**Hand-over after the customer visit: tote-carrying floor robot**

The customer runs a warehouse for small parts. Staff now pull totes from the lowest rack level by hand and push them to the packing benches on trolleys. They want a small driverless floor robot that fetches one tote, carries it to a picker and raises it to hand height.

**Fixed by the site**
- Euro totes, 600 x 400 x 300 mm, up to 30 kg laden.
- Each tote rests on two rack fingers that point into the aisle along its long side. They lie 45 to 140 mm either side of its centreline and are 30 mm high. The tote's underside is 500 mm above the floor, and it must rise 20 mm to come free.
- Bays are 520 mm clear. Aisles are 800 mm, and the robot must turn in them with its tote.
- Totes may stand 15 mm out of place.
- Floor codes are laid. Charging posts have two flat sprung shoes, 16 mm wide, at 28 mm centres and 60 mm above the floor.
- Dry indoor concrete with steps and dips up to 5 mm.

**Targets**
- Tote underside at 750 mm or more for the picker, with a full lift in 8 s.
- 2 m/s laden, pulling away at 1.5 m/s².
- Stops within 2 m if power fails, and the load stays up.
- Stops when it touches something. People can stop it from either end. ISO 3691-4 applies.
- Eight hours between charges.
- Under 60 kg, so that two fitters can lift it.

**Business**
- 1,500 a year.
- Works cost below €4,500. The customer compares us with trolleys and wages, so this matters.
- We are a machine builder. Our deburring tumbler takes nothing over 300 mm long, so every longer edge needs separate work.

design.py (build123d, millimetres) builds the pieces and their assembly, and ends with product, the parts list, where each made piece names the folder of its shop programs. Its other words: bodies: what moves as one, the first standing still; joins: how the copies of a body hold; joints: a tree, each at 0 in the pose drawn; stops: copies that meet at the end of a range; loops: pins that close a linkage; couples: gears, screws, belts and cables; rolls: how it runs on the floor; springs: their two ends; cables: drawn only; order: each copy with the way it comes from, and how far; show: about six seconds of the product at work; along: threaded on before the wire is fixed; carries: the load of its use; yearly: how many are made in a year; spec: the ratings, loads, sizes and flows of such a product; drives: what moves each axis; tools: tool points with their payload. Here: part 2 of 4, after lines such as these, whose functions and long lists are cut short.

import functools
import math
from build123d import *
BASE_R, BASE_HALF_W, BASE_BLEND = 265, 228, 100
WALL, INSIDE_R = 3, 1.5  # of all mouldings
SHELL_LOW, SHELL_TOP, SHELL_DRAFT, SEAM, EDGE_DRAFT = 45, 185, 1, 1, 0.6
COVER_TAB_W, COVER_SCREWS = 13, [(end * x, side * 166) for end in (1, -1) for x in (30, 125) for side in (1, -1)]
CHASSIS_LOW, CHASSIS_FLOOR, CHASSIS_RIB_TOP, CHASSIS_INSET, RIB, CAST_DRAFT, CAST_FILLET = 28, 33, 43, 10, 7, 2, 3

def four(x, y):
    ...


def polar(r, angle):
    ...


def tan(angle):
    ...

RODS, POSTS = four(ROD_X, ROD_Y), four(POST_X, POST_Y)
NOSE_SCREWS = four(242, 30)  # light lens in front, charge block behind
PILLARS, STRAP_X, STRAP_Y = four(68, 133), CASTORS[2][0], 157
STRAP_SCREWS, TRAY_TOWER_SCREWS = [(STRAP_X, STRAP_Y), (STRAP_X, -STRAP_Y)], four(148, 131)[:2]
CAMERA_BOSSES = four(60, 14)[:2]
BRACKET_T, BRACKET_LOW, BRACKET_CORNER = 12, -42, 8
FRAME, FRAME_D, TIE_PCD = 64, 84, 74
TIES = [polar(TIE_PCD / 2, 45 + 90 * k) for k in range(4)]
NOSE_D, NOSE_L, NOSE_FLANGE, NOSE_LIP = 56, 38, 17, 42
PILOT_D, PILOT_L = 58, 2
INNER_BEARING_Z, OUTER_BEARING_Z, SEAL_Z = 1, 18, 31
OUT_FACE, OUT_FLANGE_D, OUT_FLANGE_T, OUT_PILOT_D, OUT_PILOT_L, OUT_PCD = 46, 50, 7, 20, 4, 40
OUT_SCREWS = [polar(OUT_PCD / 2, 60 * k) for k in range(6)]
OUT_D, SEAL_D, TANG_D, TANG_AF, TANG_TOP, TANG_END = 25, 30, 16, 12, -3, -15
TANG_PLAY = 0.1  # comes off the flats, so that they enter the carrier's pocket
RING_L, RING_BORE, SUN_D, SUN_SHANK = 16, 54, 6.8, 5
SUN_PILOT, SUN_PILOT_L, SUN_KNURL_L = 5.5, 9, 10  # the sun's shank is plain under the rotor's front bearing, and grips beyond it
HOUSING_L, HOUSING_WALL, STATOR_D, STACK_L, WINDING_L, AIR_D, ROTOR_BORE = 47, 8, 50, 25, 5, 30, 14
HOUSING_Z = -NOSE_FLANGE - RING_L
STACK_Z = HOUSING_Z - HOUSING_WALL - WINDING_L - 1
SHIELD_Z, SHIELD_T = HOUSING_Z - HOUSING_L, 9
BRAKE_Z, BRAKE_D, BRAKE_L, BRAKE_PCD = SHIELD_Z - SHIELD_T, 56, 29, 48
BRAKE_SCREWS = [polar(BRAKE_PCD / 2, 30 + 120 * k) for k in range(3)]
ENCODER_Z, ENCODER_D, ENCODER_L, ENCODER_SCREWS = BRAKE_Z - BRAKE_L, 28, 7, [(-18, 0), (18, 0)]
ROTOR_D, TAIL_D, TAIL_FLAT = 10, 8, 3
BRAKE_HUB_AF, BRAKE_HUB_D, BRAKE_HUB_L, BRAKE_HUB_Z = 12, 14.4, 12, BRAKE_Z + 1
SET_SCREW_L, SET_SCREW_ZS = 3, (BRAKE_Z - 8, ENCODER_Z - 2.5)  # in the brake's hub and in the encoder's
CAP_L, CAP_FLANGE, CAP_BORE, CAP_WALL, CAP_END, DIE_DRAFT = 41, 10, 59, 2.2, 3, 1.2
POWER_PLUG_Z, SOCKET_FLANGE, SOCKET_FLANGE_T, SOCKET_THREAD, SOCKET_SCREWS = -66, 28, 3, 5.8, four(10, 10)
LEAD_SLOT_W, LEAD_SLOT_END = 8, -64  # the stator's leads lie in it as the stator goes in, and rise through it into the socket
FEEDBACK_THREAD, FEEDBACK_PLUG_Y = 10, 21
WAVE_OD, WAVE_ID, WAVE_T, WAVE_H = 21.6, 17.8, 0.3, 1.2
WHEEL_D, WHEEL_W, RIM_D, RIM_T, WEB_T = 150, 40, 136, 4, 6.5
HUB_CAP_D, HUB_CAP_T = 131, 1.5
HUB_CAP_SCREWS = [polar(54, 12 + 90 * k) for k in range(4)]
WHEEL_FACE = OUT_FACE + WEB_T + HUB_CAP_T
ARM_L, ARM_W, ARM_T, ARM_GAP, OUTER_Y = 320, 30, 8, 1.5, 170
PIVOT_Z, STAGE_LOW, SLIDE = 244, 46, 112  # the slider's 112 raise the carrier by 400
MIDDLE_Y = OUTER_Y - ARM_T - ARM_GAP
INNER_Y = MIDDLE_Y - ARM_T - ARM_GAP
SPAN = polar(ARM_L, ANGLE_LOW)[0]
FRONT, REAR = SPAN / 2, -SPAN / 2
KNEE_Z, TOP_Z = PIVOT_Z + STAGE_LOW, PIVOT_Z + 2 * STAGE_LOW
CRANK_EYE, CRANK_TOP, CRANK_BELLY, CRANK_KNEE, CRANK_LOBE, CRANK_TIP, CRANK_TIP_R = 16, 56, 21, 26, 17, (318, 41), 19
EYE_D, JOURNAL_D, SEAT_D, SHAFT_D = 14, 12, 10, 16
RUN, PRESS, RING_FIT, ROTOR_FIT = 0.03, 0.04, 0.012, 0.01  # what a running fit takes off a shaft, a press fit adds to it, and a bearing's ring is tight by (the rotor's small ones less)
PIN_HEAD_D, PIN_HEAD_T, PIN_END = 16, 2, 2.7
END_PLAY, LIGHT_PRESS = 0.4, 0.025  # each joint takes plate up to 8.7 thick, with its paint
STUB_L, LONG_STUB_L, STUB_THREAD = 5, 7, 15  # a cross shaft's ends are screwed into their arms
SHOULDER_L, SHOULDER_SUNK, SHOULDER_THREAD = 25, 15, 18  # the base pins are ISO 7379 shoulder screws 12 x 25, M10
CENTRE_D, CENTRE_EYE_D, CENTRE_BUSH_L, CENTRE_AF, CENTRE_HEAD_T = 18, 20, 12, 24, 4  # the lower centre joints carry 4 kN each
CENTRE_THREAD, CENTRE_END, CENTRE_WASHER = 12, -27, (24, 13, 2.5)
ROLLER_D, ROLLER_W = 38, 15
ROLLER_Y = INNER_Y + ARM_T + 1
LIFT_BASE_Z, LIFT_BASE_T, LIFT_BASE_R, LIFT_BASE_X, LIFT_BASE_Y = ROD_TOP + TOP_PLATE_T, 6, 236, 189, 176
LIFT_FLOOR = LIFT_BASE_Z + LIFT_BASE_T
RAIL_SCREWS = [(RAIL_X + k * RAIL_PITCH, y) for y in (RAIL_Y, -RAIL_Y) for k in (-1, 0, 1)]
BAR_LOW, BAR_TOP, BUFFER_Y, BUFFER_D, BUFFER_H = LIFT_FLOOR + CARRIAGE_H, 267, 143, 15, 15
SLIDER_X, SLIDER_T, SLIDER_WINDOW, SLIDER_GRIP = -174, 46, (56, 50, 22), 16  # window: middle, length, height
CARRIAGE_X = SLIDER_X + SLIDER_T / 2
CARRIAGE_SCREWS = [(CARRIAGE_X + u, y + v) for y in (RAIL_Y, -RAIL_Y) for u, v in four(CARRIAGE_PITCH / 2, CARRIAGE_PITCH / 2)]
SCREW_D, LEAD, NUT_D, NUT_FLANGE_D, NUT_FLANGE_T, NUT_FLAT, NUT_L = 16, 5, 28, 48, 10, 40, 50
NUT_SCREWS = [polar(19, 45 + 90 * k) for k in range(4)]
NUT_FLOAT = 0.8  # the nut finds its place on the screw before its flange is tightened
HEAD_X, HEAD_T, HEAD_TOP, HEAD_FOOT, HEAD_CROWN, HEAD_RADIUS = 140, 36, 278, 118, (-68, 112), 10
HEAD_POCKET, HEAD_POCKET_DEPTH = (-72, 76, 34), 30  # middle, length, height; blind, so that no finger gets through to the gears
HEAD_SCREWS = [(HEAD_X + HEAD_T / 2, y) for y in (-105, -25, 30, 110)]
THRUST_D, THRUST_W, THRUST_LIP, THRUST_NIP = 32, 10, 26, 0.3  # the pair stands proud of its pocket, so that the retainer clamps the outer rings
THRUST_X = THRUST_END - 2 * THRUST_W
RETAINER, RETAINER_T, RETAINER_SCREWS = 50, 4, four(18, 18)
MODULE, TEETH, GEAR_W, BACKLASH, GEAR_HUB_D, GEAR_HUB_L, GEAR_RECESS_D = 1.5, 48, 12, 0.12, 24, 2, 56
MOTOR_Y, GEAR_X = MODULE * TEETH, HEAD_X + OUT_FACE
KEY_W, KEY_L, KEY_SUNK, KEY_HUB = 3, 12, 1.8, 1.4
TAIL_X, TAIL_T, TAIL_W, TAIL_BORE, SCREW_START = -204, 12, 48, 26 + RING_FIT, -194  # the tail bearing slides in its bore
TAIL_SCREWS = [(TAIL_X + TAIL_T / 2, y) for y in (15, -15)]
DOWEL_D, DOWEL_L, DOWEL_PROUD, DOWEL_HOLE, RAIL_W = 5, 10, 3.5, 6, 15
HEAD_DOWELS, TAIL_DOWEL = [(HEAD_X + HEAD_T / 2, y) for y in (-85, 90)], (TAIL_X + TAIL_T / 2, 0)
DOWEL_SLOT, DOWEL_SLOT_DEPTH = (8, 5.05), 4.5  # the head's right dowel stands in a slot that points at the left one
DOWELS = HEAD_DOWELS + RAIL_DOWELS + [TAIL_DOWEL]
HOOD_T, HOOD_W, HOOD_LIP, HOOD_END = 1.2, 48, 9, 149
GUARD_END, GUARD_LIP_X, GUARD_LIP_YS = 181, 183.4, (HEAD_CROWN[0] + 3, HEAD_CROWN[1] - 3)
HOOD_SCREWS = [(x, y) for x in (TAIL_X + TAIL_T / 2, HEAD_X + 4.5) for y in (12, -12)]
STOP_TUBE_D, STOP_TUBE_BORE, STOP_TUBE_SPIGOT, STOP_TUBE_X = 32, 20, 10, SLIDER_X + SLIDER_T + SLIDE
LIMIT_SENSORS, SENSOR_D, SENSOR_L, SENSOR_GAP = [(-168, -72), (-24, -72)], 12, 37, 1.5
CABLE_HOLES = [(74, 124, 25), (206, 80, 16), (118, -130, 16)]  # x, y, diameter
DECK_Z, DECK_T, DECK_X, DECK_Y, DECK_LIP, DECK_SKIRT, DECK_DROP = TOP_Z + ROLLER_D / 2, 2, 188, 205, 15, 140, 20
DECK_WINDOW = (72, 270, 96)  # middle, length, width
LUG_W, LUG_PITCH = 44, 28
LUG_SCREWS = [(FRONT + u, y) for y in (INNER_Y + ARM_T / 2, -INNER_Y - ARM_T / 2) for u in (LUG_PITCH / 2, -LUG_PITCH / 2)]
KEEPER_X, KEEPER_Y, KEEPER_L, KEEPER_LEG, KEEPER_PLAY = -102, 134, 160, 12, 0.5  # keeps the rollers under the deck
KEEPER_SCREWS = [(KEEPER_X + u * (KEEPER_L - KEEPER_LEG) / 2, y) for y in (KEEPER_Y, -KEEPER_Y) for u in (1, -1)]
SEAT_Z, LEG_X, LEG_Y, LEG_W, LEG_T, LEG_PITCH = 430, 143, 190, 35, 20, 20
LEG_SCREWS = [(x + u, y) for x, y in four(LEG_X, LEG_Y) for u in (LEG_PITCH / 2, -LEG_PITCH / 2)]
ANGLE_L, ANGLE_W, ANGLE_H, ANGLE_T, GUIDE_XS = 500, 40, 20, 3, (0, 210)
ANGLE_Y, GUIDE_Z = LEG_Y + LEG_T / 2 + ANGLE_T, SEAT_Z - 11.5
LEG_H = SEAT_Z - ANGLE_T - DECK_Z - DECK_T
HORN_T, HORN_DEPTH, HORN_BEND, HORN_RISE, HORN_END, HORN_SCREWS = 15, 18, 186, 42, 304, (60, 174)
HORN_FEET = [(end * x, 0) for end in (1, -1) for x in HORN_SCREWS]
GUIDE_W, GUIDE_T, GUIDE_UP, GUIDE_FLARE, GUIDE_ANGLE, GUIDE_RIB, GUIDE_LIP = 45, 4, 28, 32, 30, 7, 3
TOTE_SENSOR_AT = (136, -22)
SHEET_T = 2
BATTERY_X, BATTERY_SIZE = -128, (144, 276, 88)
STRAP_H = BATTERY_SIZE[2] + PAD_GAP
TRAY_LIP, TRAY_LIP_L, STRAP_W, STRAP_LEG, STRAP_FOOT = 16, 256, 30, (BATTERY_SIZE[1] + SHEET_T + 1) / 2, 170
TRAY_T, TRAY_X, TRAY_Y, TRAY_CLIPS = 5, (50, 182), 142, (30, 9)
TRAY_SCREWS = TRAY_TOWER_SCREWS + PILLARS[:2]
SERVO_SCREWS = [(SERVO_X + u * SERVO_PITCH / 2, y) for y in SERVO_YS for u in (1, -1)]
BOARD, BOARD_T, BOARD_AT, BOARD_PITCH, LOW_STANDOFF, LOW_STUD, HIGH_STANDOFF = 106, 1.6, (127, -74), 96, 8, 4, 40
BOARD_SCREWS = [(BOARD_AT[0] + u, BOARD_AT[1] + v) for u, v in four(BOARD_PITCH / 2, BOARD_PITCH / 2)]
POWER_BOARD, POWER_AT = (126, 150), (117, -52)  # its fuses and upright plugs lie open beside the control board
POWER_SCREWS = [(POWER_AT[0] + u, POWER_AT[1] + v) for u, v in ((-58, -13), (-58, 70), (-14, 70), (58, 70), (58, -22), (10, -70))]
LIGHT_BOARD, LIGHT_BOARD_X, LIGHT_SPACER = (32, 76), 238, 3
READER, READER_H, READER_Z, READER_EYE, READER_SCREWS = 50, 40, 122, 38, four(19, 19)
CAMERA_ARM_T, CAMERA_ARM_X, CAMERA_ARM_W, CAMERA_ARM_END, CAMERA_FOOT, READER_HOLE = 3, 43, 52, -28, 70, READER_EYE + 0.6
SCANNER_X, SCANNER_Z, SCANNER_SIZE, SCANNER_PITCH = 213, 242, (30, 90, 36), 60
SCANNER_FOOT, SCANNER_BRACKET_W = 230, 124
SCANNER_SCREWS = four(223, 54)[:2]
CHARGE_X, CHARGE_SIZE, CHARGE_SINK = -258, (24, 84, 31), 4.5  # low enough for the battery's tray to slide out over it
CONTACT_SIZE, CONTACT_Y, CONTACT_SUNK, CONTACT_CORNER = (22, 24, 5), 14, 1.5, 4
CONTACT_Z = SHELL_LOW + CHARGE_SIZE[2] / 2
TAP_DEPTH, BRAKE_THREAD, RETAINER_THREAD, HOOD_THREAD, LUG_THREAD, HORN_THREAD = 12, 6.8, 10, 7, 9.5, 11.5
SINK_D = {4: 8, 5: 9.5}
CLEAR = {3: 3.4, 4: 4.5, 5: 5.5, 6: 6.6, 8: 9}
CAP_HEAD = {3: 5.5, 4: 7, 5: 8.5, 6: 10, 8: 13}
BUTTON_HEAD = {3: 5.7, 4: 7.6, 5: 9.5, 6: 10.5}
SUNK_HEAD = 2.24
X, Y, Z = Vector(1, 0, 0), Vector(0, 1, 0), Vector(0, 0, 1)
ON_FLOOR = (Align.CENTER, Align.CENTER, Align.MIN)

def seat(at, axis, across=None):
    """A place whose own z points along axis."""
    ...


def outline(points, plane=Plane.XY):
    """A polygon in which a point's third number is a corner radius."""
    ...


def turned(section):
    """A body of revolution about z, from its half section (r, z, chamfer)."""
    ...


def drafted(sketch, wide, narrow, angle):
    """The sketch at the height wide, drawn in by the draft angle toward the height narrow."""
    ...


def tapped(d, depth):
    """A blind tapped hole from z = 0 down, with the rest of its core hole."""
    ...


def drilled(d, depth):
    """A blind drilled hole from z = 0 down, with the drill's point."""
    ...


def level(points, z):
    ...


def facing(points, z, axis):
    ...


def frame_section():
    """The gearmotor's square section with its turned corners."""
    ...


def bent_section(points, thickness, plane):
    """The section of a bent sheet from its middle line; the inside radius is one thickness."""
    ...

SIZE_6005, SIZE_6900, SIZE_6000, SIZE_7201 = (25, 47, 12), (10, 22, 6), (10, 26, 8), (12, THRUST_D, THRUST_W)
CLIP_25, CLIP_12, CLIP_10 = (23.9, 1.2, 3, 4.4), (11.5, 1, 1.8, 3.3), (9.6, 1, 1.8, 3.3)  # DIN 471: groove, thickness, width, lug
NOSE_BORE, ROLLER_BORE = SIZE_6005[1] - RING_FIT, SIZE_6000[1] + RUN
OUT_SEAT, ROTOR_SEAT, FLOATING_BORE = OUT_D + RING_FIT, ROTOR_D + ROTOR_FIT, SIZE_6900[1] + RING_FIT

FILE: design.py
OUT_SHOULDER, OUT_BACK = OUTER_BEARING_Z + SIZE_6005[2], OUT_FACE - OUT_FLANGE_T
OUT_GROOVE = (INNER_BEARING_Z - CLIP_25[1] - 0.1, INNER_BEARING_Z, CLIP_25[0])
OUT_SECTION = [(0, TANG_END), (TANG_D / 2, TANG_END, 0.5), (TANG_D / 2, TANG_TOP), (OUT_SEAT / 2, TANG_TOP, 0.8), (OUT_SEAT / 2, OUT_SHOULDER), (SEAL_D / 2, OUT_SHOULDER, 0.8), (SEAL_D / 2, OUT_BACK),
               (OUT_FLANGE_D / 2, OUT_BACK, 0.5), (OUT_FLANGE_D / 2, OUT_FACE, 0.5), ((OUT_PILOT_D - RUN) / 2, OUT_FACE), ((OUT_PILOT_D - RUN) / 2, OUT_FACE + OUT_PILOT_L, 0.5), (0, OUT_FACE + OUT_PILOT_L)]


def groove(low, high, d):
    return turned([(d / 2, low), (d / 2 + 2, low), (d / 2 + 2, high), (d / 2, high)])


def make_output_shaft():
    with BuildPart() as shaft:
        add(turned(OUT_SECTION))
        add(groove(*OUT_GROOVE), mode=Mode.SUBTRACT)
        with Locations(*[(0, side * (TANG_AF - TANG_PLAY + TANG_D) / 2, TANG_END) for side in (1, -1)]):  # two flats drive it
            Box(TANG_D, TANG_D, TANG_TOP - TANG_END, align=ON_FLOOR, mode=Mode.SUBTRACT)
        with Locations(*level(OUT_SCREWS, OUT_FACE)):
            Hole(2.5, OUT_FLANGE_T)
    return shaft.part


SPACER_Z = INNER_BEARING_Z + SIZE_6005[2]
SPACER_SECTION = [(OUT_D / 2 + 0.1, SPACER_Z, 0.3), (SEAL_D / 2, SPACER_Z), (SEAL_D / 2, OUTER_BEARING_Z), (OUT_D / 2 + 0.1, OUTER_BEARING_Z)]


def make_output_spacer():
    """Between the inner rings, so that the shaft is pressed in without loading the balls."""
    return turned(SPACER_SECTION)


FRONT_BEARING_Z = HOUSING_Z - HOUSING_WALL
REAR_BEARING_Z = SHIELD_Z + PILOT_L - SIZE_6900[2]
HOUSING_BORE = [((STATOR_D + RUN) / 2, SHIELD_Z, 0.5), ((STATOR_D + RUN) / 2, STACK_Z), (STATOR_D / 2 - 1.5, STACK_Z), (STATOR_D / 2 - 1.5, FRONT_BEARING_Z), (FLOATING_BORE / 2, FRONT_BEARING_Z, 0.3),
                (FLOATING_BORE / 2, FRONT_BEARING_Z + SIZE_6900[2]), (9, FRONT_BEARING_Z + SIZE_6900[2]), (9, HOUSING_Z + PILOT_L)]
HOUSING_SECTION = [*HOUSING_BORE, ((PILOT_D - RUN) / 2, HOUSING_Z + PILOT_L, 0.5), ((PILOT_D - RUN) / 2, HOUSING_Z), (FRAME_D / 2 + 1, HOUSING_Z), (FRAME_D / 2 + 1, SHIELD_Z)]


POWER_PLUG = seat((0, FRAME / 2, POWER_PLUG_Z), Y, Z)
SOCKET_TAPS = [POWER_PLUG * Pos(*at) for at in SOCKET_SCREWS]


def make_motor_housing():
    """The front bearing slides in; the wave washer keeps it on its shoulder."""
    with BuildPart() as housing:
        extrude(Pos(0, 0, SHIELD_Z) * frame_section(), HOUSING_L + PILOT_L, dir=Z)
        add(turned(HOUSING_SECTION), mode=Mode.INTERSECT)
        with Locations(*TIES):
            Hole(CLEAR[5] / 2)
        with BuildSketch(Plane.XZ):
            SlotCenterPoint((0, SHIELD_Z), (0, LEAD_SLOT_END - LEAD_SLOT_W / 2), LEAD_SLOT_W)
        extrude(amount=-FRAME, mode=Mode.SUBTRACT)
        with Locations(*SOCKET_TAPS):
            add(tapped(3, SOCKET_THREAD), mode=Mode.SUBTRACT)
    return housing.part


SHIELD_SECTION = [(8, BRAKE_Z), (FRAME_D / 2 + 1, BRAKE_Z), (FRAME_D / 2 + 1, SHIELD_Z), (STATOR_D / 2, SHIELD_Z), (STATOR_D / 2, SHIELD_Z + PILOT_L, 0.5),
                  (FLOATING_BORE / 2, SHIELD_Z + PILOT_L, 0.3), (FLOATING_BORE / 2, REAR_BEARING_Z - WAVE_H), (8, REAR_BEARING_Z - WAVE_H)]


def make_end_shield():
    """Of steel: the brake's disc rubs on its back. The rear bearing slides in it, against a wave washer."""
    with BuildPart() as shield:
        extrude(Pos(0, 0, BRAKE_Z) * frame_section(), SHIELD_T + PILOT_L, dir=Z)
        add(turned(SHIELD_SECTION), mode=Mode.INTERSECT)
        with Locations(*TIES):
            Hole(CLEAR[5] / 2)
        with Locations(*facing(BRAKE_SCREWS, BRAKE_Z, -Z)):
            add(tapped(3, BRAKE_THREAD), mode=Mode.SUBTRACT)
    return shield.part


ROTOR_TOP, ROTOR_END, SUN_HOLE = HOUSING_Z + 1, ENCODER_Z - ENCODER_L + 1, SUN_PILOT_L + SUN_KNURL_L + 3
SUN_PILOT_DEPTH, SUN_MOUTH = SUN_PILOT_L + 1, SUN_PILOT + 0.6
ROTOR_SECTION = [(0, ROTOR_END), ((TAIL_D - RUN) / 2, ROTOR_END, 0.5), ((TAIL_D - RUN) / 2, REAR_BEARING_Z - 1), (ROTOR_SEAT / 2, REAR_BEARING_Z - 1, 0.5), (ROTOR_SEAT / 2, SHIELD_Z + PILOT_L),
                 ((ROTOR_BORE - RUN) / 2, SHIELD_Z + PILOT_L, 0.6), ((ROTOR_BORE - RUN) / 2, STACK_Z), (8.5, STACK_Z), (8.5, STACK_Z + 3), (6.5, STACK_Z + 3), (6.5, FRONT_BEARING_Z),
                 (ROTOR_SEAT / 2, FRONT_BEARING_Z), (ROTOR_SEAT / 2, ROTOR_TOP, 0.5), (0, ROTOR_TOP)]


def make_rotor_shaft():
    with BuildPart() as shaft:
        add(turned(ROTOR_SECTION))
        with Locations((0, 0, ROTOR_TOP)):  # takes the sun gear's shank
            add(drilled(SUN_SHANK, SUN_HOLE), mode=Mode.SUBTRACT)
            add(drilled(SUN_PILOT, SUN_PILOT_DEPTH), mode=Mode.SUBTRACT)
            CounterSinkHole(SUN_PILOT / 2, SUN_MOUTH / 2, SUN_PILOT_L, 90)
        with Locations((0, TAIL_FLAT + TAIL_D / 2, ROTOR_END)):  # a flat drives the brake and the encoder
            Box(TAIL_D, TAIL_D, BRAKE_HUB_Z - ROTOR_END, align=ON_FLOOR, mode=Mode.SUBTRACT)
    return shaft.part


def cap_room():
    depth = CAP_L - CAP_END
    return turned([(0, BRAKE_Z), (CAP_BORE / 2, BRAKE_Z), (CAP_BORE / 2 - depth * tan(DIE_DRAFT), BRAKE_Z - depth, 1), (0, BRAKE_Z - depth)])


def cap_casting():
    """The tie screws' holes are cored small and drilled afterwards."""
    outside = CAP_BORE / 2 + CAP_WALL
    with BuildPart() as cap:
        add(drafted(frame_section(), BRAKE_Z, BRAKE_Z - CAP_FLANGE, DIE_DRAFT))
        revolve(outline([(0, BRAKE_Z - 1), (outside, BRAKE_Z - 1), (outside - CAP_L * tan(DIE_DRAFT), BRAKE_Z - CAP_L, 3), (0, BRAKE_Z - CAP_L)], Plane.XZ), Axis.Z)
        add(cap_room(), mode=Mode.SUBTRACT)
        with Locations(*level(TIES, BRAKE_Z - CAP_FLANGE)):
            Cone(2.6, 2.1, CAP_FLANGE, align=ON_FLOOR, mode=Mode.SUBTRACT)
    return cap.part


def make_motor_cap():
    with BuildPart() as cap:
        add(cap_casting())
        with Locations(*level(TIES, BRAKE_Z)):
            Hole(CLEAR[5] / 2, CAP_FLANGE)
        with Locations((0, FEEDBACK_PLUG_Y, BRAKE_Z - CAP_L)):  # M10 x 1 for the feedback socket
            Cylinder(FEEDBACK_THREAD / 2, 2 * CAP_END + 0.2, mode=Mode.SUBTRACT)
    return cap.part


# ================================================================ Drive wheel
RIM_END, WEB_FACE, HUB_BOSS_R = WHEEL_FACE - WHEEL_W, OUT_FACE + WEB_T, OUT_FLANGE_D / 2 + 3
RIM_INSIDE = RIM_D / 2 - RIM_T - (OUT_FACE - RIM_END) * tan(CAST_DRAFT)
HUB_SECTION = [(OUT_PILOT_D / 2, OUT_FACE, 0.5), (HUB_BOSS_R, OUT_FACE), (HUB_BOSS_R + 2, OUT_FACE + 2), (RIM_INSIDE, OUT_FACE + 2, 2), (RIM_D / 2 - RIM_T, RIM_END), (RIM_D / 2, RIM_END), (RIM_D / 2, WHEEL_FACE),
               (HUB_CAP_D / 2 + 0.3, WHEEL_FACE), (HUB_CAP_D / 2 + 0.3, WEB_FACE), (OUT_PILOT_D / 2, WEB_FACE)]


def make_wheel_hub():
    with BuildPart() as hub:
        add(turned(HUB_SECTION))
        with Locations(*level(OUT_SCREWS, WEB_FACE)):
            CounterSinkHole(CLEAR[5] / 2, 2.5 * SUNK_HEAD, WEB_T, 90)
        with Locations(*level(HUB_CAP_SCREWS, WEB_FACE)):
            Hole(1.5, WEB_T)
    return hub.part


def make_tread():
    with BuildPart() as tread:
        revolve(outline([(RIM_D / 2, RIM_END), (WHEEL_D / 2, RIM_END, 3), (WHEEL_D / 2, WHEEL_FACE, 3), (RIM_D / 2, WHEEL_FACE)], Plane.XZ), Axis.Z)
    return tread.part


def make_hub_cap():
    with BuildPart() as cap:
        Cylinder(HUB_CAP_D / 2, HUB_CAP_T, align=ON_FLOOR)
        with Locations(*HUB_CAP_SCREWS):
            Hole(CLEAR[3] / 2)
    return cap.part


# ================================================================ Trays, brackets and boards
def battery_floor():
    with BuildSketch() as floor:
        RectangleRounded(BATTERY_SIZE[0] - 16, BATTERY_SIZE[1] + 4, 4)
        with Locations((STRAP_X - BATTERY_X, 0)):
            RectangleRounded(STRAP_W, 2 * STRAP_FOOT, 4)
        with Locations(*[(x - BATTERY_X, y) for x, y in STRAP_SCREWS]):
            Circle(CLEAR[6] / 2, mode=Mode.SUBTRACT)
    return floor.sketch


def make_battery_tray():
    """About the battery's middle, with its underside on z = 0."""
    half, mid = BATTERY_SIZE[0] / 2 + 1.5 * SHEET_T, SHEET_T / 2
    with BuildPart() as tray:
        extrude(bent_section([(-half, TRAY_LIP), (-half, mid), (half, mid), (half, TRAY_LIP)], SHEET_T, Plane.XZ), TRAY_LIP_L / 2, both=True)
        extrude(battery_floor(), SHEET_T, dir=Z)
    return tray.part


def make_battery_strap():
    leg, top, foot = STRAP_LEG, STRAP_H + SHEET_T / 2, SHEET_T / 2
    with BuildPart() as strap:
        extrude(bent_section([(-STRAP_FOOT, foot), (-leg, foot), (-leg, top), (leg, top), (leg, foot), (STRAP_FOOT, foot)], SHEET_T, Plane.YZ), STRAP_W / 2, both=True)
        with Locations((0, STRAP_Y, SHEET_T), (0, -STRAP_Y, SHEET_T)):
            Hole(CLEAR[6] / 2, SHEET_T)
    return strap.part


def make_electronics_tray():
    left, right = ([(TRAY_X[0], side * TRAY_Y, 5), (TRAY_X[1] - clip, side * TRAY_Y, 5), (TRAY_X[1], side * (TRAY_Y - 1.5 * clip), 5)] for side, clip in zip((1, -1), TRAY_CLIPS))
    with BuildPart() as tray:
        extrude(outline(left + right[::-1]), TRAY_T, dir=Z)
        for places, d in ((TRAY_SCREWS, CLEAR[6]), (SERVO_SCREWS + BOARD_SCREWS + POWER_SCREWS, 3)):
            with Locations(*places):
                Hole(d / 2)
    return tray.part


def make_camera_arm():
    foot, top, web = SHELL_LOW + CAMERA_ARM_T / 2, READER_Z - CAMERA_ARM_T / 2, CAMERA_ARM_X + CAMERA_ARM_T / 2
    with BuildPart() as arm:
        extrude(bent_section([(CAMERA_FOOT, foot), (web, foot), (web, top), (CAMERA_ARM_END, top)], CAMERA_ARM_T, Plane.XZ), CAMERA_ARM_W / 2, both=True)
        with Locations((0, 0, READER_Z)):
            Hole(READER_HOLE / 2, CAMERA_ARM_T)
            with Locations(*READER_SCREWS):
                Hole(CLEAR[3] / 2, CAMERA_ARM_T)
        with Locations(*level(CAMERA_BOSSES, SHELL_LOW + CAMERA_ARM_T)):
            Hole(CLEAR[4] / 2, CAMERA_ARM_T)
    return arm.part


SCANNER_HOLES = [seat((SCANNER_X - SHEET_T, side * SCANNER_PITCH / 2, SCANNER_Z), -X) for side in (1, -1)]
SCANNER_TOP = SCANNER_Z + SCANNER_SIZE[2] / 2


def make_scanner_bracket():
    web, foot = SCANNER_X - SHEET_T / 2, LIFT_FLOOR + SHEET_T / 2
    with BuildPart() as bracket:
        extrude(bent_section([(SCANNER_FOOT, foot), (web, foot), (web, SCANNER_TOP)], SHEET_T, Plane.XZ), SCANNER_BRACKET_W / 2, both=True)
        with Locations(*SCANNER_HOLES, *[Pos(p) for p in level(SCANNER_SCREWS, LIFT_FLOOR + SHEET_T)]):
            Hole(CLEAR[4] / 2, SHEET_T)
    return bracket.part


CONTACT_PLACES = [seat((CHARGE_X + CONTACT_SUNK, side * CONTACT_Y, CONTACT_Z), -X, Y) for side in (1, -1)]


def contact_pocket():
    with BuildSketch() as pocket:
        RectangleRounded(CONTACT_SIZE[0] + 0.6, CONTACT_SIZE[1] + 0.6, CONTACT_CORNER)
    return pocket.sketch


def make_charge_block():
    with BuildPart() as block:
        with Locations((CHARGE_X + CHARGE_SIZE[0] / 2, 0, SHELL_LOW)):
            Box(*CHARGE_SIZE, align=ON_FLOOR)
        with BuildSketch(*[Plane(p) for p in CONTACT_PLACES]):
            add(contact_pocket())
        extrude(amount=CONTACT_SUNK, mode=Mode.SUBTRACT)
        with Locations(*CONTACT_PLACES):
            Hole(CLEAR[5] / 2)
        with Locations(*level(NOSE_SCREWS[2:], SHELL_LOW + CHARGE_SIZE[2])):
            CounterBoreHole(CLEAR[4] / 2, SINK_D[4] / 2, CHARGE_SINK, CHARGE_SIZE[2])
    return block.part


def make_charge_contact():
    with BuildPart() as contact:
        with BuildSketch():
            RectangleRounded(*CONTACT_SIZE[:2], CONTACT_CORNER)
        extrude(amount=CONTACT_SIZE[2])
        with Locations((0, 0, CONTACT_SIZE[2])):
            CounterSinkHole(CLEAR[5] / 2, 2.5 * SUNK_HEAD, CONTACT_SIZE[2], 90)
    return contact.part


def bare_board(size, holes, d):
    with BuildPart() as board:
        with BuildSketch():
            Rectangle(*size)
            with Locations(*holes):
                Circle(d / 2, mode=Mode.SUBTRACT)
        extrude(amount=BOARD_T)
    return board.part


BOARD_HOLES = four(BOARD_PITCH / 2, BOARD_PITCH / 2)
POWER_HOLES = [(x - POWER_AT[0], y - POWER_AT[1]) for x, y in BOARD_SCREWS + POWER_SCREWS]
LIGHT_HOLES = [(x - LIGHT_BOARD_X, y) for x, y in NOSE_SCREWS[:2]]


def make_power_board():
    return bare_board(POWER_BOARD, POWER_HOLES, 3.2)


def make_control_board():
    return bare_board((BOARD, BOARD), BOARD_HOLES, 3.2)


def make_light_board():
    return bare_board(LIGHT_BOARD, LIGHT_HOLES, 4.3)


# ================================================================ Lift drive
LIFT_BASE_CLEAR = [(POSTS + HEAD_SCREWS, CLEAR[6]), (TAIL_SCREWS, CLEAR[5]), (LIMIT_SENSORS, SENSOR_D + 0.3)] + [([(x, y)], d) for x, y, d in CABLE_HOLES]
LIFT_BASE_TAPPED = RAIL_SCREWS + COVER_SCREWS + SCANNER_SCREWS


def lift_base_blank():
    with BuildSketch() as blank:
        Circle(LIFT_BASE_R)
        Rectangle(2 * BASE_R, 2 * LIFT_BASE_Y, mode=Mode.INTERSECT)
        RectangleRounded(2 * LIFT_BASE_X, 2 * LIFT_BASE_Y, 24)
        for places, d in LIFT_BASE_CLEAR:
            with Locations(*places):
                Circle(d / 2, mode=Mode.SUBTRACT)
    return blank.sketch


def make_lift_base():
    with BuildPart() as base:
        extrude(lift_base_blank(), LIFT_BASE_T, dir=Z)
        with Locations(*LIFT_BASE_TAPPED):
            Hole(2)
        with Locations(*DOWELS):
            Hole(DOWEL_D / 2)
    return base.part


BUFFER_THREAD, MOUNT_SINK = 11, HEAD_T - BRACKET_T
HEAD_FACE, HEAD_Y, SLIDER_Y = HEAD_X + HEAD_T, MIDDLE_Y + ARM_T, INNER_Y + ARM_T
HEAD_OUTLINE = [(-HEAD_Y, BAR_LOW), (-HEAD_FOOT, BAR_LOW, HEAD_RADIUS), (-HEAD_FOOT, LIFT_FLOOR), (HEAD_FOOT, LIFT_FLOOR), (HEAD_FOOT, BAR_LOW, HEAD_RADIUS), (HEAD_Y, BAR_LOW), (HEAD_Y, BAR_TOP),
                (HEAD_CROWN[1] + 12, BAR_TOP, HEAD_RADIUS), (HEAD_CROWN[1], HEAD_TOP), (HEAD_CROWN[0], HEAD_TOP), (HEAD_CROWN[0] - 12, BAR_TOP, HEAD_RADIUS), (-HEAD_Y, BAR_TOP)]


def head_pocket():
    with BuildSketch(Plane.YZ.offset(HEAD_X)) as pocket:
        with Locations((HEAD_POCKET[0], PIVOT_Z - 6)):
            RectangleRounded(*HEAD_POCKET[1:], HEAD_RADIUS)
    return pocket.sketch


def dowel_slot():
    with BuildSketch(Plane.XY.offset(LIFT_FLOOR)) as slot:
        with Locations(HEAD_DOWELS[0]):
            SlotOverall(*DOWEL_SLOT, rotation=90)
    return slot.sketch


def on_bar(x, points, axis, y=0):
    """Places on a face across the lift, from (y, z) about the screw's height."""
    return [seat((x, y + u, PIVOT_Z + v), axis) for u, v in points]


def eyes(x, y):
    return [seat((x, side * y, PIVOT_Z), side * Y) for side in (1, -1)]


def pin_seat():
    """A reamed counterbore carries the base pin's shoulder; the thread behind it only holds it in."""
    with BuildPart() as hole:
        Cylinder(JOURNAL_D / 2, SHOULDER_SUNK, align=(Align.CENTER, Align.CENTER, Align.MAX))
        with Locations((0, 0, -SHOULDER_SUNK)):
            add(tapped(10, SHOULDER_THREAD))
    return hole.part


def make_lift_head():
    """The fixed crossbar: it carries the front pivots, the screw's thrust bearings and the gearmotor."""
    with BuildPart() as head:
        extrude(outline(HEAD_OUTLINE, Plane.YZ.offset(HEAD_X)), HEAD_T, dir=X)
        extrude(head_pocket(), HEAD_POCKET_DEPTH, dir=X, mode=Mode.SUBTRACT)
        with Locations(*on_bar(HEAD_FACE, [(MOTOR_Y, 0)], X)):
            Hole(NOSE_D / 2)
        with Locations(*on_bar(HEAD_FACE, [(0, 0)], X)):
            CounterBoreHole(THRUST_LIP / 2, THRUST_D / 2, HEAD_FACE - THRUST_X, HEAD_T)
        with Locations(*on_bar(HEAD_FACE, TIES, X, MOTOR_Y)):
            CounterBoreHole(CLEAR[5] / 2, SINK_D[5] / 2, MOUNT_SINK, HEAD_T)
        with Locations(*on_bar(HEAD_FACE, RETAINER_SCREWS, X)):
            add(tapped(4, RETAINER_THREAD), mode=Mode.SUBTRACT)
        with Locations(*eyes(FRONT, HEAD_Y)):
            add(pin_seat(), mode=Mode.SUBTRACT)
        with Locations(*level(four(FRONT, BUFFER_Y)[:2], BAR_TOP)):
            add(tapped(4, BUFFER_THREAD), mode=Mode.SUBTRACT)
        with Locations(*level(HOOD_SCREWS[2:], HEAD_TOP)):
            add(tapped(3, HOOD_THREAD), mode=Mode.SUBTRACT)
        with Locations(*facing(HEAD_SCREWS, LIFT_FLOOR, -Z)):
            add(tapped(6, TAP_DEPTH), mode=Mode.SUBTRACT)
        with Locations(*facing(HEAD_DOWELS[1:], LIFT_FLOOR, -Z)):
            add(drilled(DOWEL_D, DOWEL_HOLE), mode=Mode.SUBTRACT)
        extrude(dowel_slot(), DOWEL_SLOT_DEPTH, dir=Z, mode=Mode.SUBTRACT)
    return head.part


def make_slider():
    """The moving crossbar: the ball nut draws it forward on two rails, and the lower inner arms stand on its ends."""
    with BuildPart() as slider:
        with Locations((CARRIAGE_X, 0, BAR_LOW)):
            Box(SLIDER_T, 2 * SLIDER_Y, BAR_TOP - BAR_LOW, align=ON_FLOOR)
        with BuildSketch(Plane.YZ.offset(SLIDER_X)):
            with Locations((0, PIVOT_Z)):
                Circle((NUT_D + NUT_FLOAT) / 2)
                with Locations((SLIDER_WINDOW[0], 0), (-SLIDER_WINDOW[0], 0)):
                    RectangleRounded(*SLIDER_WINDOW[1:], HEAD_RADIUS)
        extrude(amount=SLIDER_T, mode=Mode.SUBTRACT)
        with Locations(*on_bar(SLIDER_X, NUT_SCREWS, -X)):
            add(tapped(5, TAP_DEPTH), mode=Mode.SUBTRACT)
        with Locations(*eyes(REAR, SLIDER_Y)):
            add(pin_seat(), mode=Mode.SUBTRACT)
        with Locations(*level(four(REAR, BUFFER_Y)[:2], BAR_TOP)):
            add(tapped(4, BUFFER_THREAD), mode=Mode.SUBTRACT)
        with Locations(*level(CARRIAGE_SCREWS, BAR_TOP)):
            CounterBoreHole(CLEAR[4] / 2, SINK_D[4] / 2, BAR_TOP - BAR_LOW - SLIDER_GRIP, BAR_TOP - BAR_LOW)
    return slider.part


def make_tail_block():
    with BuildPart() as block:
        with Locations((TAIL_X + TAIL_T / 2, 0, LIFT_FLOOR)):
            Box(TAIL_T, TAIL_W, HEAD_TOP - LIFT_FLOOR, align=ON_FLOOR)
        with Locations(*on_bar(TAIL_X, [(0, 0)], -X)):
            Hole(TAIL_BORE / 2)
        with Locations(*facing(TAIL_SCREWS, LIFT_FLOOR, -Z)):
            add(tapped(5, TAP_DEPTH), mode=Mode.SUBTRACT)
        with Locations(*facing([TAIL_DOWEL], LIFT_FLOOR, -Z)):
            add(drilled(DOWEL_D, DOWEL_HOLE), mode=Mode.SUBTRACT)
        with Locations(*level(HOOD_SCREWS[:2], HEAD_TOP)):
            add(tapped(3, HOOD_THREAD), mode=Mode.SUBTRACT)
    return block.part


STOP_TUBE_END = HEAD_X + STOP_TUBE_SPIGOT
STOP_TUBE_SECTION = [(STOP_TUBE_BORE / 2, STOP_TUBE_X), (STOP_TUBE_D / 2, STOP_TUBE_X, 0.3), (STOP_TUBE_D / 2, HEAD_X, 0.3), ((THRUST_LIP + PRESS) / 2, HEAD_X), ((THRUST_LIP + PRESS) / 2, STOP_TUBE_END, 0.8),
                     (STOP_TUBE_BORE / 2, STOP_TUBE_END)]


def make_stop_tube():
    """Round the screw, so that it takes the drive's whole pull in line if the top sensor fails."""
    return turned(STOP_TUBE_SECTION)


def make_bearing_retainer():
    with BuildPart() as retainer:
        with BuildSketch():
            RectangleRounded(RETAINER, RETAINER, 6)
            Circle(THRUST_LIP / 2, mode=Mode.SUBTRACT)
            with Locations(*RETAINER_SCREWS):
                Circle(CLEAR[4] / 2, mode=Mode.SUBTRACT)
        extrude(amount=RETAINER_T)
    return retainer.part


HOOD_LIPS = (TAIL_X + TAIL_T + 22, HEAD_X - 4)


def hood_top():
    with BuildSketch() as top:
        with Locations(((TAIL_X + HOOD_END) / 2, 0)):
            RectangleRounded(HOOD_END - TAIL_X, HOOD_W - 10, 3)
        with Locations(((HEAD_X + GUARD_END) / 2, sum(HEAD_CROWN) / 2)):  # keeps fingers from the gears
            RectangleRounded(GUARD_END - HEAD_X, HEAD_CROWN[1] - HEAD_CROWN[0], 3)
        with Locations(*HOOD_SCREWS):
            Circle(CLEAR[3] / 2, mode=Mode.SUBTRACT)
    return top.sketch


def make_screw_hood():
    edge, mid = (HOOD_W - HOOD_T) / 2, HOOD_T / 2
    with BuildPart() as hood:
        extrude(bent_section([(-edge, HOOD_T - HOOD_LIP), (-edge, mid), (edge, mid), (edge, HOOD_T - HOOD_LIP)], HOOD_T, Plane.YZ.offset(HOOD_LIPS[0])), HOOD_LIPS[1] - HOOD_LIPS[0], dir=X)
        extrude(hood_top(), HOOD_T, dir=Z)
        left, right = GUARD_LIP_YS
        extrude(bent_section([(GUARD_END - 1, mid), (GUARD_LIP_X, mid), (GUARD_LIP_X, HOOD_LIP)], HOOD_T, Plane.XZ.offset(-left)), right - left, dir=Y)
    return hood.part


GEAR_TIP = MODULE * (TEETH / 2 + 1)


def gear_outline():
    """Involute teeth of 20 degrees, the first on +x."""
    pitch, root = MODULE * TEETH / 2, MODULE * (TEETH / 2 - 1.25)
    base = polar(pitch, 20)[0]

    def half(r):
        lean = math.acos(base / r)
        return math.degrees((math.pi * MODULE / 2 - BACKLASH) / (2 * pitch) + tan(20) - math.radians(20) - math.tan(lean) + lean)

    with BuildSketch() as teeth:
        with BuildLine():
            for k in range(TEETH):
                at, on = 360 * k / TEETH, 360 * (k + 1) / TEETH
                for side in (-1, 1):
                    ThreePointArc([polar(r, at + side * half(r)) for r in (root, pitch - 0.2, GEAR_TIP)])
                Line(polar(GEAR_TIP, at - half(GEAR_TIP)), polar(GEAR_TIP, at + half(GEAR_TIP)))
                Line(polar(root, at + half(root)), polar(root, on - half(root)))
        make_face()
    return teeth.sketch


DRIVE_GEAR_SECTION = [(OUT_PILOT_D / 2, 0, 0.5), (GEAR_TIP, 0), (GEAR_TIP, GEAR_W), (GEAR_RECESS_D / 2, GEAR_W), (GEAR_RECESS_D / 2, WEB_T), (OUT_PILOT_D / 2, WEB_T)]
SCREW_GEAR_SECTION = [(SEAT_D / 2, -GEAR_HUB_L), (GEAR_HUB_D / 2, -GEAR_HUB_L, 0.5), (GEAR_HUB_D / 2, 0), (GEAR_TIP, 0), (GEAR_TIP, GEAR_W), (SEAT_D / 2, GEAR_W)]


def make_drive_gear():
    with BuildPart() as gear:
        extrude(gear_outline(), GEAR_W, dir=Z)
        add(turned(DRIVE_GEAR_SECTION[:1] + [(GEAR_TIP + 1, 0), (GEAR_TIP + 1, GEAR_W)] + DRIVE_GEAR_SECTION[3:]), mode=Mode.INTERSECT)
        with Locations(*level(OUT_SCREWS, WEB_T)):
            CounterSinkHole(CLEAR[5] / 2, 2.5 * SUNK_HEAD, WEB_T, 90)
    return gear.part

def make_screw_gear():
    with BuildPart() as gear:
        extrude(gear_outline(), GEAR_W, dir=Z)
        add(turned([(0, -GEAR_HUB_L), *SCREW_GEAR_SECTION[1:3], (0, 0)]))
        Hole(SEAT_D / 2)
        Box(SEAT_D / 2 + KEY_HUB, KEY_W, 4 * GEAR_W, align=(Align.MIN, Align.CENTER, Align.CENTER), mode=Mode.SUBTRACT)
    return gear.part


# ================================================================ Scissor linkage
CRANK_HOLES = [((0, 0), EYE_D), ((SPAN / 2, STAGE_LOW / 2), CENTRE_EYE_D), ((SPAN, STAGE_LOW), SEAT_D)]
ARM_HOLES = [((0, 0), EYE_D), ((ARM_L / 2, 0), EYE_D), ((ARM_L, 0), SEAT_D)]


def crank_outline():
    """A hockey stick: the short leg drops to the fixed pivot, at the origin."""
    tip, r = CRANK_TIP, CRANK_TIP_R
    with BuildSketch() as sketch:
        add(outline([(-CRANK_EYE, 0), (CRANK_EYE, 0), (CRANK_EYE + 3, CRANK_BELLY, 12), (tip[0], tip[1] - r), (tip[0], tip[1] + r), (-CRANK_EYE, CRANK_TOP, CRANK_KNEE)]))
        Circle(CRANK_EYE)
        with Locations(tip):
            Circle(r)
        with Locations(CRANK_HOLES[1][0]):  # metal round the middle pin
            Circle(CRANK_LOBE)
        fillet(sketch.vertices().filter_by_position(Axis.X, SPAN / 2 - CRANK_LOBE, SPAN / 2 + CRANK_LOBE), 30)
    return sketch.sketch


def arm_outline():
    with BuildSketch() as sketch:
        SlotCenterPoint((ARM_L / 2, 0), (0, 0), ARM_W)
    return sketch.sketch


def eyed_plate(sketch, holes):
    with BuildPart() as plate:
        extrude(sketch, ARM_T, dir=Z)
        for at, d in holes:
            with Locations(at):
                Hole(d / 2)
    return plate.part


def make_cranked_arm():
    return eyed_plate(crank_outline(), CRANK_HOLES)


def make_straight_arm():
    """The shaft's screw lies flush, because the next arm sweeps over it."""
    with BuildPart() as arm:
        add(eyed_plate(arm_outline(), ARM_HOLES))
        with Locations((ARM_L, 0, ARM_T)):
            CounterSinkHole(SEAT_D / 2, 3 * SUNK_HEAD, ARM_T, 90)
    return arm.part


PIN_REACH = 2 * ARM_T + ARM_GAP + END_PLAY + 0.2
PIN_GROOVE = (-PIN_REACH - CLIP_12[1] - 0.1, -PIN_REACH, CLIP_12[0])
PIN_SECTION = [(0, -PIN_REACH - PIN_END), ((JOURNAL_D - RUN) / 2, -PIN_REACH - PIN_END, 0.6), ((JOURNAL_D - RUN) / 2, -ARM_T), ((EYE_D + PRESS) / 2, -ARM_T, 0.4), ((EYE_D + PRESS) / 2, 0),
               (PIN_HEAD_D / 2, 0), (PIN_HEAD_D / 2, PIN_HEAD_T, 0.5), (0, PIN_HEAD_T)]


def make_pivot_pin():
    """At the upper centre joints: pressed into the outer arm of a pair; the inner one's bush runs on it."""
    with BuildPart() as pin:
        add(turned(PIN_SECTION))
        add(groove(*PIN_GROOVE), mode=Mode.SUBTRACT)
    return pin.part


CENTRE_REACH = ARM_GAP - 1 + CENTRE_BUSH_L + END_PLAY
CENTRE_RELIEF = (-ARM_T - 3, -ARM_T + 0.5, 9.6)
CENTRE_SECTION = [(0, CENTRE_END), (CENTRE_THREAD / 2, CENTRE_END, 1), (CENTRE_THREAD / 2, CENTRE_RELIEF[1]), ((EYE_D - RUN) / 2, CENTRE_RELIEF[1], 0.3), ((EYE_D - RUN) / 2, 0), ((CENTRE_D - RUN) / 2, 0),
                  ((CENTRE_D - RUN) / 2, CENTRE_REACH), (CENTRE_AF / 2 + 2, CENTRE_REACH), (CENTRE_AF / 2 + 2, CENTRE_REACH + CENTRE_HEAD_T, 2), (0, CENTRE_REACH + CENTRE_HEAD_T)]


def make_centre_pin():
    """Its nut draws the journal's shoulder, at z = 0, onto the lower straight arm; the cranked arm's bush runs on the journal."""
    with BuildPart() as pin:
        with BuildSketch(Plane.XY.offset(CENTRE_END)):
            RegularPolygon(CENTRE_AF / 2, 6, major_radius=False)
        extrude(amount=CENTRE_REACH + CENTRE_HEAD_T - CENTRE_END)
        add(turned(CENTRE_SECTION), mode=Mode.INTERSECT)
        add(groove(*CENTRE_RELIEF), mode=Mode.SUBTRACT)
    return pin.part


def both_ends(end):
    return [(p[0], -p[1], *p[2:]) for p in end[::-1]] + end


def cross_shaft_section(seat_y, stub):
    """A screw draws an arm onto each end, at seat_y; the next arm inward runs on the journal behind it."""
    shoulder = seat_y - ARM_GAP - ARM_T - END_PLAY
    return both_ends([(SHAFT_D / 2, shoulder, 0.5), ((JOURNAL_D - RUN) / 2, shoulder), ((JOURNAL_D - RUN) / 2, seat_y, 0.1), ((SEAT_D - RUN) / 2, seat_y), ((SEAT_D - RUN) / 2, seat_y + stub, 0.3), (0, seat_y + stub)])


STUB_MOUTH = 8
LONG_SHAFT_SECTION, CROSS_SHAFT_SECTION = cross_shaft_section(OUTER_Y, LONG_STUB_L), cross_shaft_section(MIDDLE_Y, STUB_L)
ROLLER_CLIP_Y = ROLLER_Y + SIZE_6000[2]
ROLLER_GROOVE = (ROLLER_CLIP_Y, ROLLER_CLIP_Y + CLIP_10[1] + 0.1, CLIP_10[0])
ROLLER_SHAFT_SECTION = both_ends([(SHAFT_D / 2, INNER_Y, 0.5), ((SEAT_D + LIGHT_PRESS) / 2, INNER_Y), ((SEAT_D + LIGHT_PRESS) / 2, SLIDER_Y), (SEAT_D / 2, SLIDER_Y + 0.5), (SEAT_D / 2, ROLLER_CLIP_Y + PIN_END, 0.5), (0, ROLLER_CLIP_Y + PIN_END)])
ROLLER_SECTION = [(0, SIZE_6000[2] + 4), (10.5, SIZE_6000[2] + 4), (10.5, SIZE_6000[2]), (ROLLER_BORE / 2, SIZE_6000[2]), (ROLLER_BORE / 2, 0, 0.4), (ROLLER_D / 2, 0, 0.5), (ROLLER_D / 2, ROLLER_W, 1), (0, ROLLER_W)]


def tapped_shaft(section):
    end = section[-1][1]
    with BuildPart() as shaft:
        add(turned(section))
        with Locations((0, 0, end), seat((0, 0, -end), -Z)):
            add(tapped(6, STUB_THREAD), mode=Mode.SUBTRACT)
            CounterSinkHole(2.5, STUB_MOUTH / 2, 2, 90)
    return shaft.part


def make_long_shaft():
    return tapped_shaft(LONG_SHAFT_SECTION)


def make_cross_shaft():
    return tapped_shaft(CROSS_SHAFT_SECTION)


def make_roller_shaft():
    with BuildPart() as shaft:
        add(turned(ROLLER_SHAFT_SECTION))
        with Locations(Location(), Rot(180, 0, 0)):
            add(groove(*ROLLER_GROOVE), mode=Mode.SUBTRACT)
    return shaft.part


def make_roller():
    return turned(ROLLER_SECTION)


# ================================================================ Carrier
DECK_FLAT_X, DECK_FLAT_Y = DECK_X - 2 * DECK_T, DECK_Y - 2 * DECK_T
DECK_HOLES = [(LUG_SCREWS + KEEPER_SCREWS, CLEAR[4]), (LEG_SCREWS + HORN_FEET, CLEAR[5]), ([TOTE_SENSOR_AT], SENSOR_D + 0.3)]
DECK_SIDE_X = DECK_FLAT_X - 6


def deck_floor():
    """The deck's flat middle, with a relief beside each flange."""
    with BuildSketch() as floor:
        Rectangle(2 * DECK_SIDE_X, 2 * DECK_FLAT_Y)
        Rectangle(2 * DECK_FLAT_X, 2 * DECK_SKIRT)
        RectangleRounded(2 * DECK_FLAT_X - 4, 2 * DECK_FLAT_Y - 8, 3)
        with Locations((-10, DECK_WINDOW[0]), (-10, -DECK_WINDOW[0])):
            RectangleRounded(*DECK_WINDOW[1:], 20, mode=Mode.SUBTRACT)
        for places, d in DECK_HOLES:
            with Locations(*places):
                Circle(d / 2, mode=Mode.SUBTRACT)
    return floor.sketch


def make_deck():
    mid = DECK_T / 2
    with BuildPart() as deck:
        extrude(deck_floor(), DECK_T, dir=Z)
        for side in (1, -1):  # the side flanges stand up, the end flanges hang down
            extrude(bent_section([(side * (DECK_FLAT_Y - 1), mid), (side * (DECK_Y - mid), mid), (side * (DECK_Y - mid), DECK_LIP)], DECK_T, Plane.YZ), DECK_SIDE_X, both=True)
            extrude(bent_section([(side * (DECK_FLAT_X - 1), mid), (side * (DECK_X - mid), mid), (side * (DECK_X - mid), DECK_T - DECK_DROP)], DECK_T, Plane.XZ), DECK_SKIRT, both=True)
    return deck.part


LUG_TOP = DECK_Z - TOP_Z
LUG_TAPS = [seat((u * LUG_PITCH / 2, LUG_TOP, ARM_T / 2), Y) for u in (1, -1)]


def lug_outline():
    return outline([(-LUG_W / 2, LUG_TOP), (-LUG_W / 2, 2, 6), (-9, -ARM_W / 2, 8), (9, -ARM_W / 2, 8), (LUG_W / 2, 2, 6), (LUG_W / 2, LUG_TOP)])


def make_deck_lug():
    with BuildPart() as lug:
        add(eyed_plate(lug_outline(), [((0, 0), EYE_D)]))
        with Locations(*LUG_TAPS):
            add(tapped(4, LUG_THREAD), mode=Mode.SUBTRACT)
    return lug.part


KEEPER_TAPS = [seat((u * (KEEPER_L - KEEPER_LEG) / 2, LUG_TOP, ARM_T / 2), Y) for u in (1, -1)]


def keeper_outline():
    """A slotted link in which the roller shaft runs."""
    end = KEEPER_L / 2
    with BuildSketch() as sketch:
        add(outline([(-end, LUG_TOP), (-end, -LUG_TOP, 14), (end, -LUG_TOP, 14), (end, LUG_TOP)]))
        SlotCenterToCenter(SLIDE + 6, SHAFT_D + 2 * KEEPER_PLAY, mode=Mode.SUBTRACT)
    return sketch.sketch


def make_keeper():
    with BuildPart() as keeper:
        extrude(keeper_outline(), ARM_T, dir=Z)
        with Locations(*KEEPER_TAPS):
            add(tapped(4, LUG_THREAD), mode=Mode.SUBTRACT)
    return keeper.part


LEG_FOOT_TAPS = facing([(side * LEG_PITCH / 2, 0) for side in (1, -1)], 0, -Z)
LEG_RAIL_TAPS = [seat((side * LEG_PITCH / 2, LEG_T / 2, GUIDE_Z - DECK_Z - DECK_T), Y) for side in (1, -1)]


def make_carrier_post():
    with BuildPart() as post:
        Box(LEG_W, LEG_T, LEG_H, align=ON_FLOOR)
        with Locations(*LEG_FOOT_TAPS):
            add(tapped(5, TAP_DEPTH), mode=Mode.SUBTRACT)
        with Locations(*LEG_RAIL_TAPS):
            Hole(2.5, LEG_T)
    return post.part


ANGLE_POST_HOLES = [end * LEG_X + u for end in (1, -1) for u in (LEG_PITCH / 2, -LEG_PITCH / 2)]
ANGLE_HOLES = [seat((x, 0, SEAT_Z - GUIDE_Z), -Y) for x in ANGLE_POST_HOLES + sorted({end * x for x in GUIDE_XS for end in (1, -1)})]


def make_seat_rail():
    """A stock angle along x, its outer corner on the axis."""
    with BuildPart() as rail:
        extrude(outline([(0, 0), (ANGLE_W, 0), (ANGLE_W, ANGLE_T), (ANGLE_T, ANGLE_T), (ANGLE_T, ANGLE_H), (0, ANGLE_H)], Plane.YZ), ANGLE_L / 2, both=True)
        with Locations(*ANGLE_HOLES):
            Hole(CLEAR[5] / 2, ANGLE_T)
    return rail.part


HORN_LOW, HORN_HIGH = DECK_Z + DECK_T, SEAT_Z - ANGLE_H


def spine_outline():
    """It lies along the deck and is cranked up to the guide at each end of the tote."""
    front = [(HORN_BEND, HORN_LOW), (HORN_BEND + HORN_RISE, HORN_HIGH, 10), (HORN_END, HORN_HIGH), (HORN_END, HORN_HIGH + HORN_DEPTH),
             (HORN_BEND + HORN_RISE - 9, HORN_HIGH + HORN_DEPTH, 20), (HORN_BEND - 9, HORN_LOW + HORN_DEPTH, 10)]
    return outline(front + [(-x, *rest) for x, *rest in front[::-1]])


HORN_TAPS = [seat((x, HORN_LOW, HORN_T / 2), -Y) for x, _ in HORN_FEET] + [seat((end * HORN_END, GUIDE_Z, HORN_T / 2), end * X) for end in (1, -1)]


def make_spine():
    with BuildPart() as spine:
        extrude(spine_outline(), HORN_T, dir=Z)
        with Locations(*HORN_TAPS):
            add(tapped(5, HORN_THREAD), mode=Mode.SUBTRACT)
    return spine.part


GUIDE_HOOK = HORN_HIGH - GUIDE_Z - 0.3
GUIDE_LOW = GUIDE_HOOK - GUIDE_LIP
GUIDE_TIP = (GUIDE_UP + polar(GUIDE_FLARE, GUIDE_ANGLE)[0], polar(GUIDE_FLARE, GUIDE_ANGLE)[1])


def make_tote_guide():
    """Its back lies on z = 0 and y points up. The flare leads the tote in; a lip under the rail keeps it upright."""
    tip_y, tip_z = GUIDE_TIP
    with BuildSketch() as face:
        with Locations((0, (GUIDE_LOW + tip_y) / 2)):
            RectangleRounded(GUIDE_W, tip_y - GUIDE_LOW, 6)
    blade = [(GUIDE_LOW, 0), (GUIDE_UP, 0), (tip_y, tip_z), (tip_y, tip_z + GUIDE_T), (GUIDE_UP, GUIDE_T), (GUIDE_LOW, GUIDE_T)]
    rib = [(GUIDE_LOW, GUIDE_T / 2), (GUIDE_UP, GUIDE_T / 2), (tip_y, tip_z + GUIDE_T / 2), (tip_y, tip_z + GUIDE_T), (GUIDE_UP, GUIDE_T + GUIDE_RIB), (0, GUIDE_T + GUIDE_RIB), (GUIDE_LOW, GUIDE_T + GUIDE_RIB / 3)]
    with BuildPart() as ribs:
        extrude(outline(rib, Plane.YZ), GUIDE_W / 2, both=True)
        with BuildSketch(mode=Mode.PRIVATE) as walls:
            with GridLocations(GUIDE_W - 20, 0, 2, 1):
                Rectangle(WALL + 0.4, 4 * tip_y)
        add([drafted(wall, 0, tip_z + GUIDE_T + 1, SHELL_DRAFT) for wall in walls.sketch.faces()], mode=Mode.INTERSECT)
    with BuildPart() as guide:
        extrude(outline(blade, Plane.YZ), GUIDE_W / 2, both=True)
        add(ribs.part)
        add(drafted(face.sketch, 0, tip_z + GUIDE_T + 1, SHELL_DRAFT), mode=Mode.INTERSECT)
        with Locations((0, GUIDE_HOOK - GUIDE_LIP / 2, -GUIDE_LIP / 2)):
            Box(GUIDE_W - 14, GUIDE_LIP, GUIDE_LIP)
        Cone(CLEAR[5] / 2, CLEAR[5] / 2 + 0.1, GUIDE_T, align=ON_FLOOR, mode=Mode.SUBTRACT)
    return guide.part


# ================================================================ Bought parts, to their catalogue sizes
def with_socket(section, d, top):
    with BuildPart() as screw:
        add(turned(section))
        with BuildSketch(Plane.XY.offset(top)):
            RegularPolygon(0.33 * d, 6, major_radius=False)
        extrude(amount=-0.35 * d, mode=Mode.SUBTRACT)
    return screw.part


@functools.cache
def cap_screw(d, length):
    return with_socket([(0, -length), (d / 2, -length, 0.1 * d), (d / 2, 0), (CAP_HEAD[d] / 2, 0), (CAP_HEAD[d] / 2, d, 0.1 * d), (0, d)], d, d)


@functools.cache
def button_screw(d, length):
    r, high = BUTTON_HEAD[d] / 2, 0.55 * d
    return with_socket([(0, -length), (d / 2, -length, 0.1 * d), (d / 2, 0), (r, 0), (r, 0.15 * high), (0.8 * r, 0.65 * high), (0.45 * d, high), (0, high)], d, high)


@functools.cache
def sunk_screw(d, length):
    return with_socket([(0, -length), (d / 2, -length, 0.1 * d), (d / 2, (1 - SUNK_HEAD) * d / 2), (SUNK_HEAD * d / 2, 0), (0, 0)], d, 0)


@functools.cache
def hex_nut(d, flats, high):
    with BuildPart() as nut:
        with BuildSketch():
            RegularPolygon(flats / 2, 6, major_radius=False)
            Circle(d / 2, mode=Mode.SUBTRACT)
        extrude(amount=high)
    return nut.part


@functools.cache
def lock_nut():
    with BuildPart() as nut:
        add(hex_nut(5, 8, 4.7))
        add(turned([(2.5, 4.7), (3.75, 4.7), (3.2, 6.2), (2.5, 6.2)]))
    return nut.part


def make_centre_nut():
    with BuildPart() as nut:
        add(hex_nut(CENTRE_THREAD, 18, 10.8))
        add(turned([(6, 10.8), (8.5, 10.8), (7.6, 14.4), (6, 14.4)]))
    return nut.part


def make_set_screw():
    return with_socket([(0, -SET_SCREW_L), (1.5, -SET_SCREW_L, 0.35), (1.5, 0), (0, 0)], 2.3, 0)


def make_base_pin():
    """The end of its shoulder is z = 0."""
    r = (JOURNAL_D - RUN) / 2
    return with_socket([(0, -16), (5, -16, 1), (5, -3), (3.95, -3), (3.95, 0), (r, 0), (r, SHOULDER_L), (9, SHOULDER_L), (9, SHOULDER_L + 8, 0.8), (0, SHOULDER_L + 8)], 9, SHOULDER_L + 8)


def make_dowel():
    return turned([(0, 0), (DOWEL_D / 2, 0, 0.5), (DOWEL_D / 2, DOWEL_L, 0.5), (0, DOWEL_L)])


def raceway(r, width):
    """Where the balls run in the inner ring's groove."""
    return [(r, 0.7 * width), (r - 0.7, 0.6 * width), (r - 0.7, 0.4 * width), (r, 0.3 * width)]


@functools.cache
def inner_ring(bore, outside, width):
    land = (bore + 0.32 * (outside - bore)) / 2
    return turned([(land, 0), (bore / 2, 0), (bore / 2, width), (land, width), *raceway(land, width)])


@functools.cache
def outer_ring(bore, outside, width):
    """With its balls and seals, which lie a little below its faces."""
    seal, rim = (bore + 0.32 * (outside - bore)) / 2 + 0.1, (outside - 0.3 * (outside - bore)) / 2
    return turned([(seal, 0.4), (rim, 0.4), (rim, 0), (outside / 2, 0, 0.3), (outside / 2, width, 0.3), (rim, width), (rim, width - 0.4), (seal, width - 0.4), *raceway(seal, width)])


@functools.cache
def circlip(groove_d, thick, wide, lug):
    inner = groove_d / 2
    with BuildPart() as ring:
        with BuildSketch():
            with Locations((0, 0.2 * wide)):
                Circle(inner + 0.8 * wide)
            Rectangle(3 * lug, inner + lug, align=(Align.CENTER, Align.MAX))
            Circle(inner + lug, mode=Mode.INTERSECT)
            Circle(inner, mode=Mode.SUBTRACT)
            Rectangle(lug - 0.5, inner + 2 * lug, align=(Align.CENTER, Align.MAX), mode=Mode.SUBTRACT)
        extrude(amount=thick)
    return ring.part


def flanged_bush(bore, outside, length, flange):
    """The underside of the flange, which is 1 thick, is z = 0."""
    return turned([(bore / 2, 1 - length), ((outside + PRESS) / 2, 1 - length, 0.3), ((outside + PRESS) / 2, 0), (flange / 2, 0), (flange / 2, 1), (bore / 2, 1)])


def make_shaft_seal():
    r, rim = SEAL_D / 2, SIZE_6005[1] / 2
    return turned([(r + 1, 7), (rim, 7, 0.5), (rim, 0, 0.5), (rim - 2, 0), (rim - 2, 5), (r + 3, 5), (r + 3, 1), (r, 1), (r, 2)])
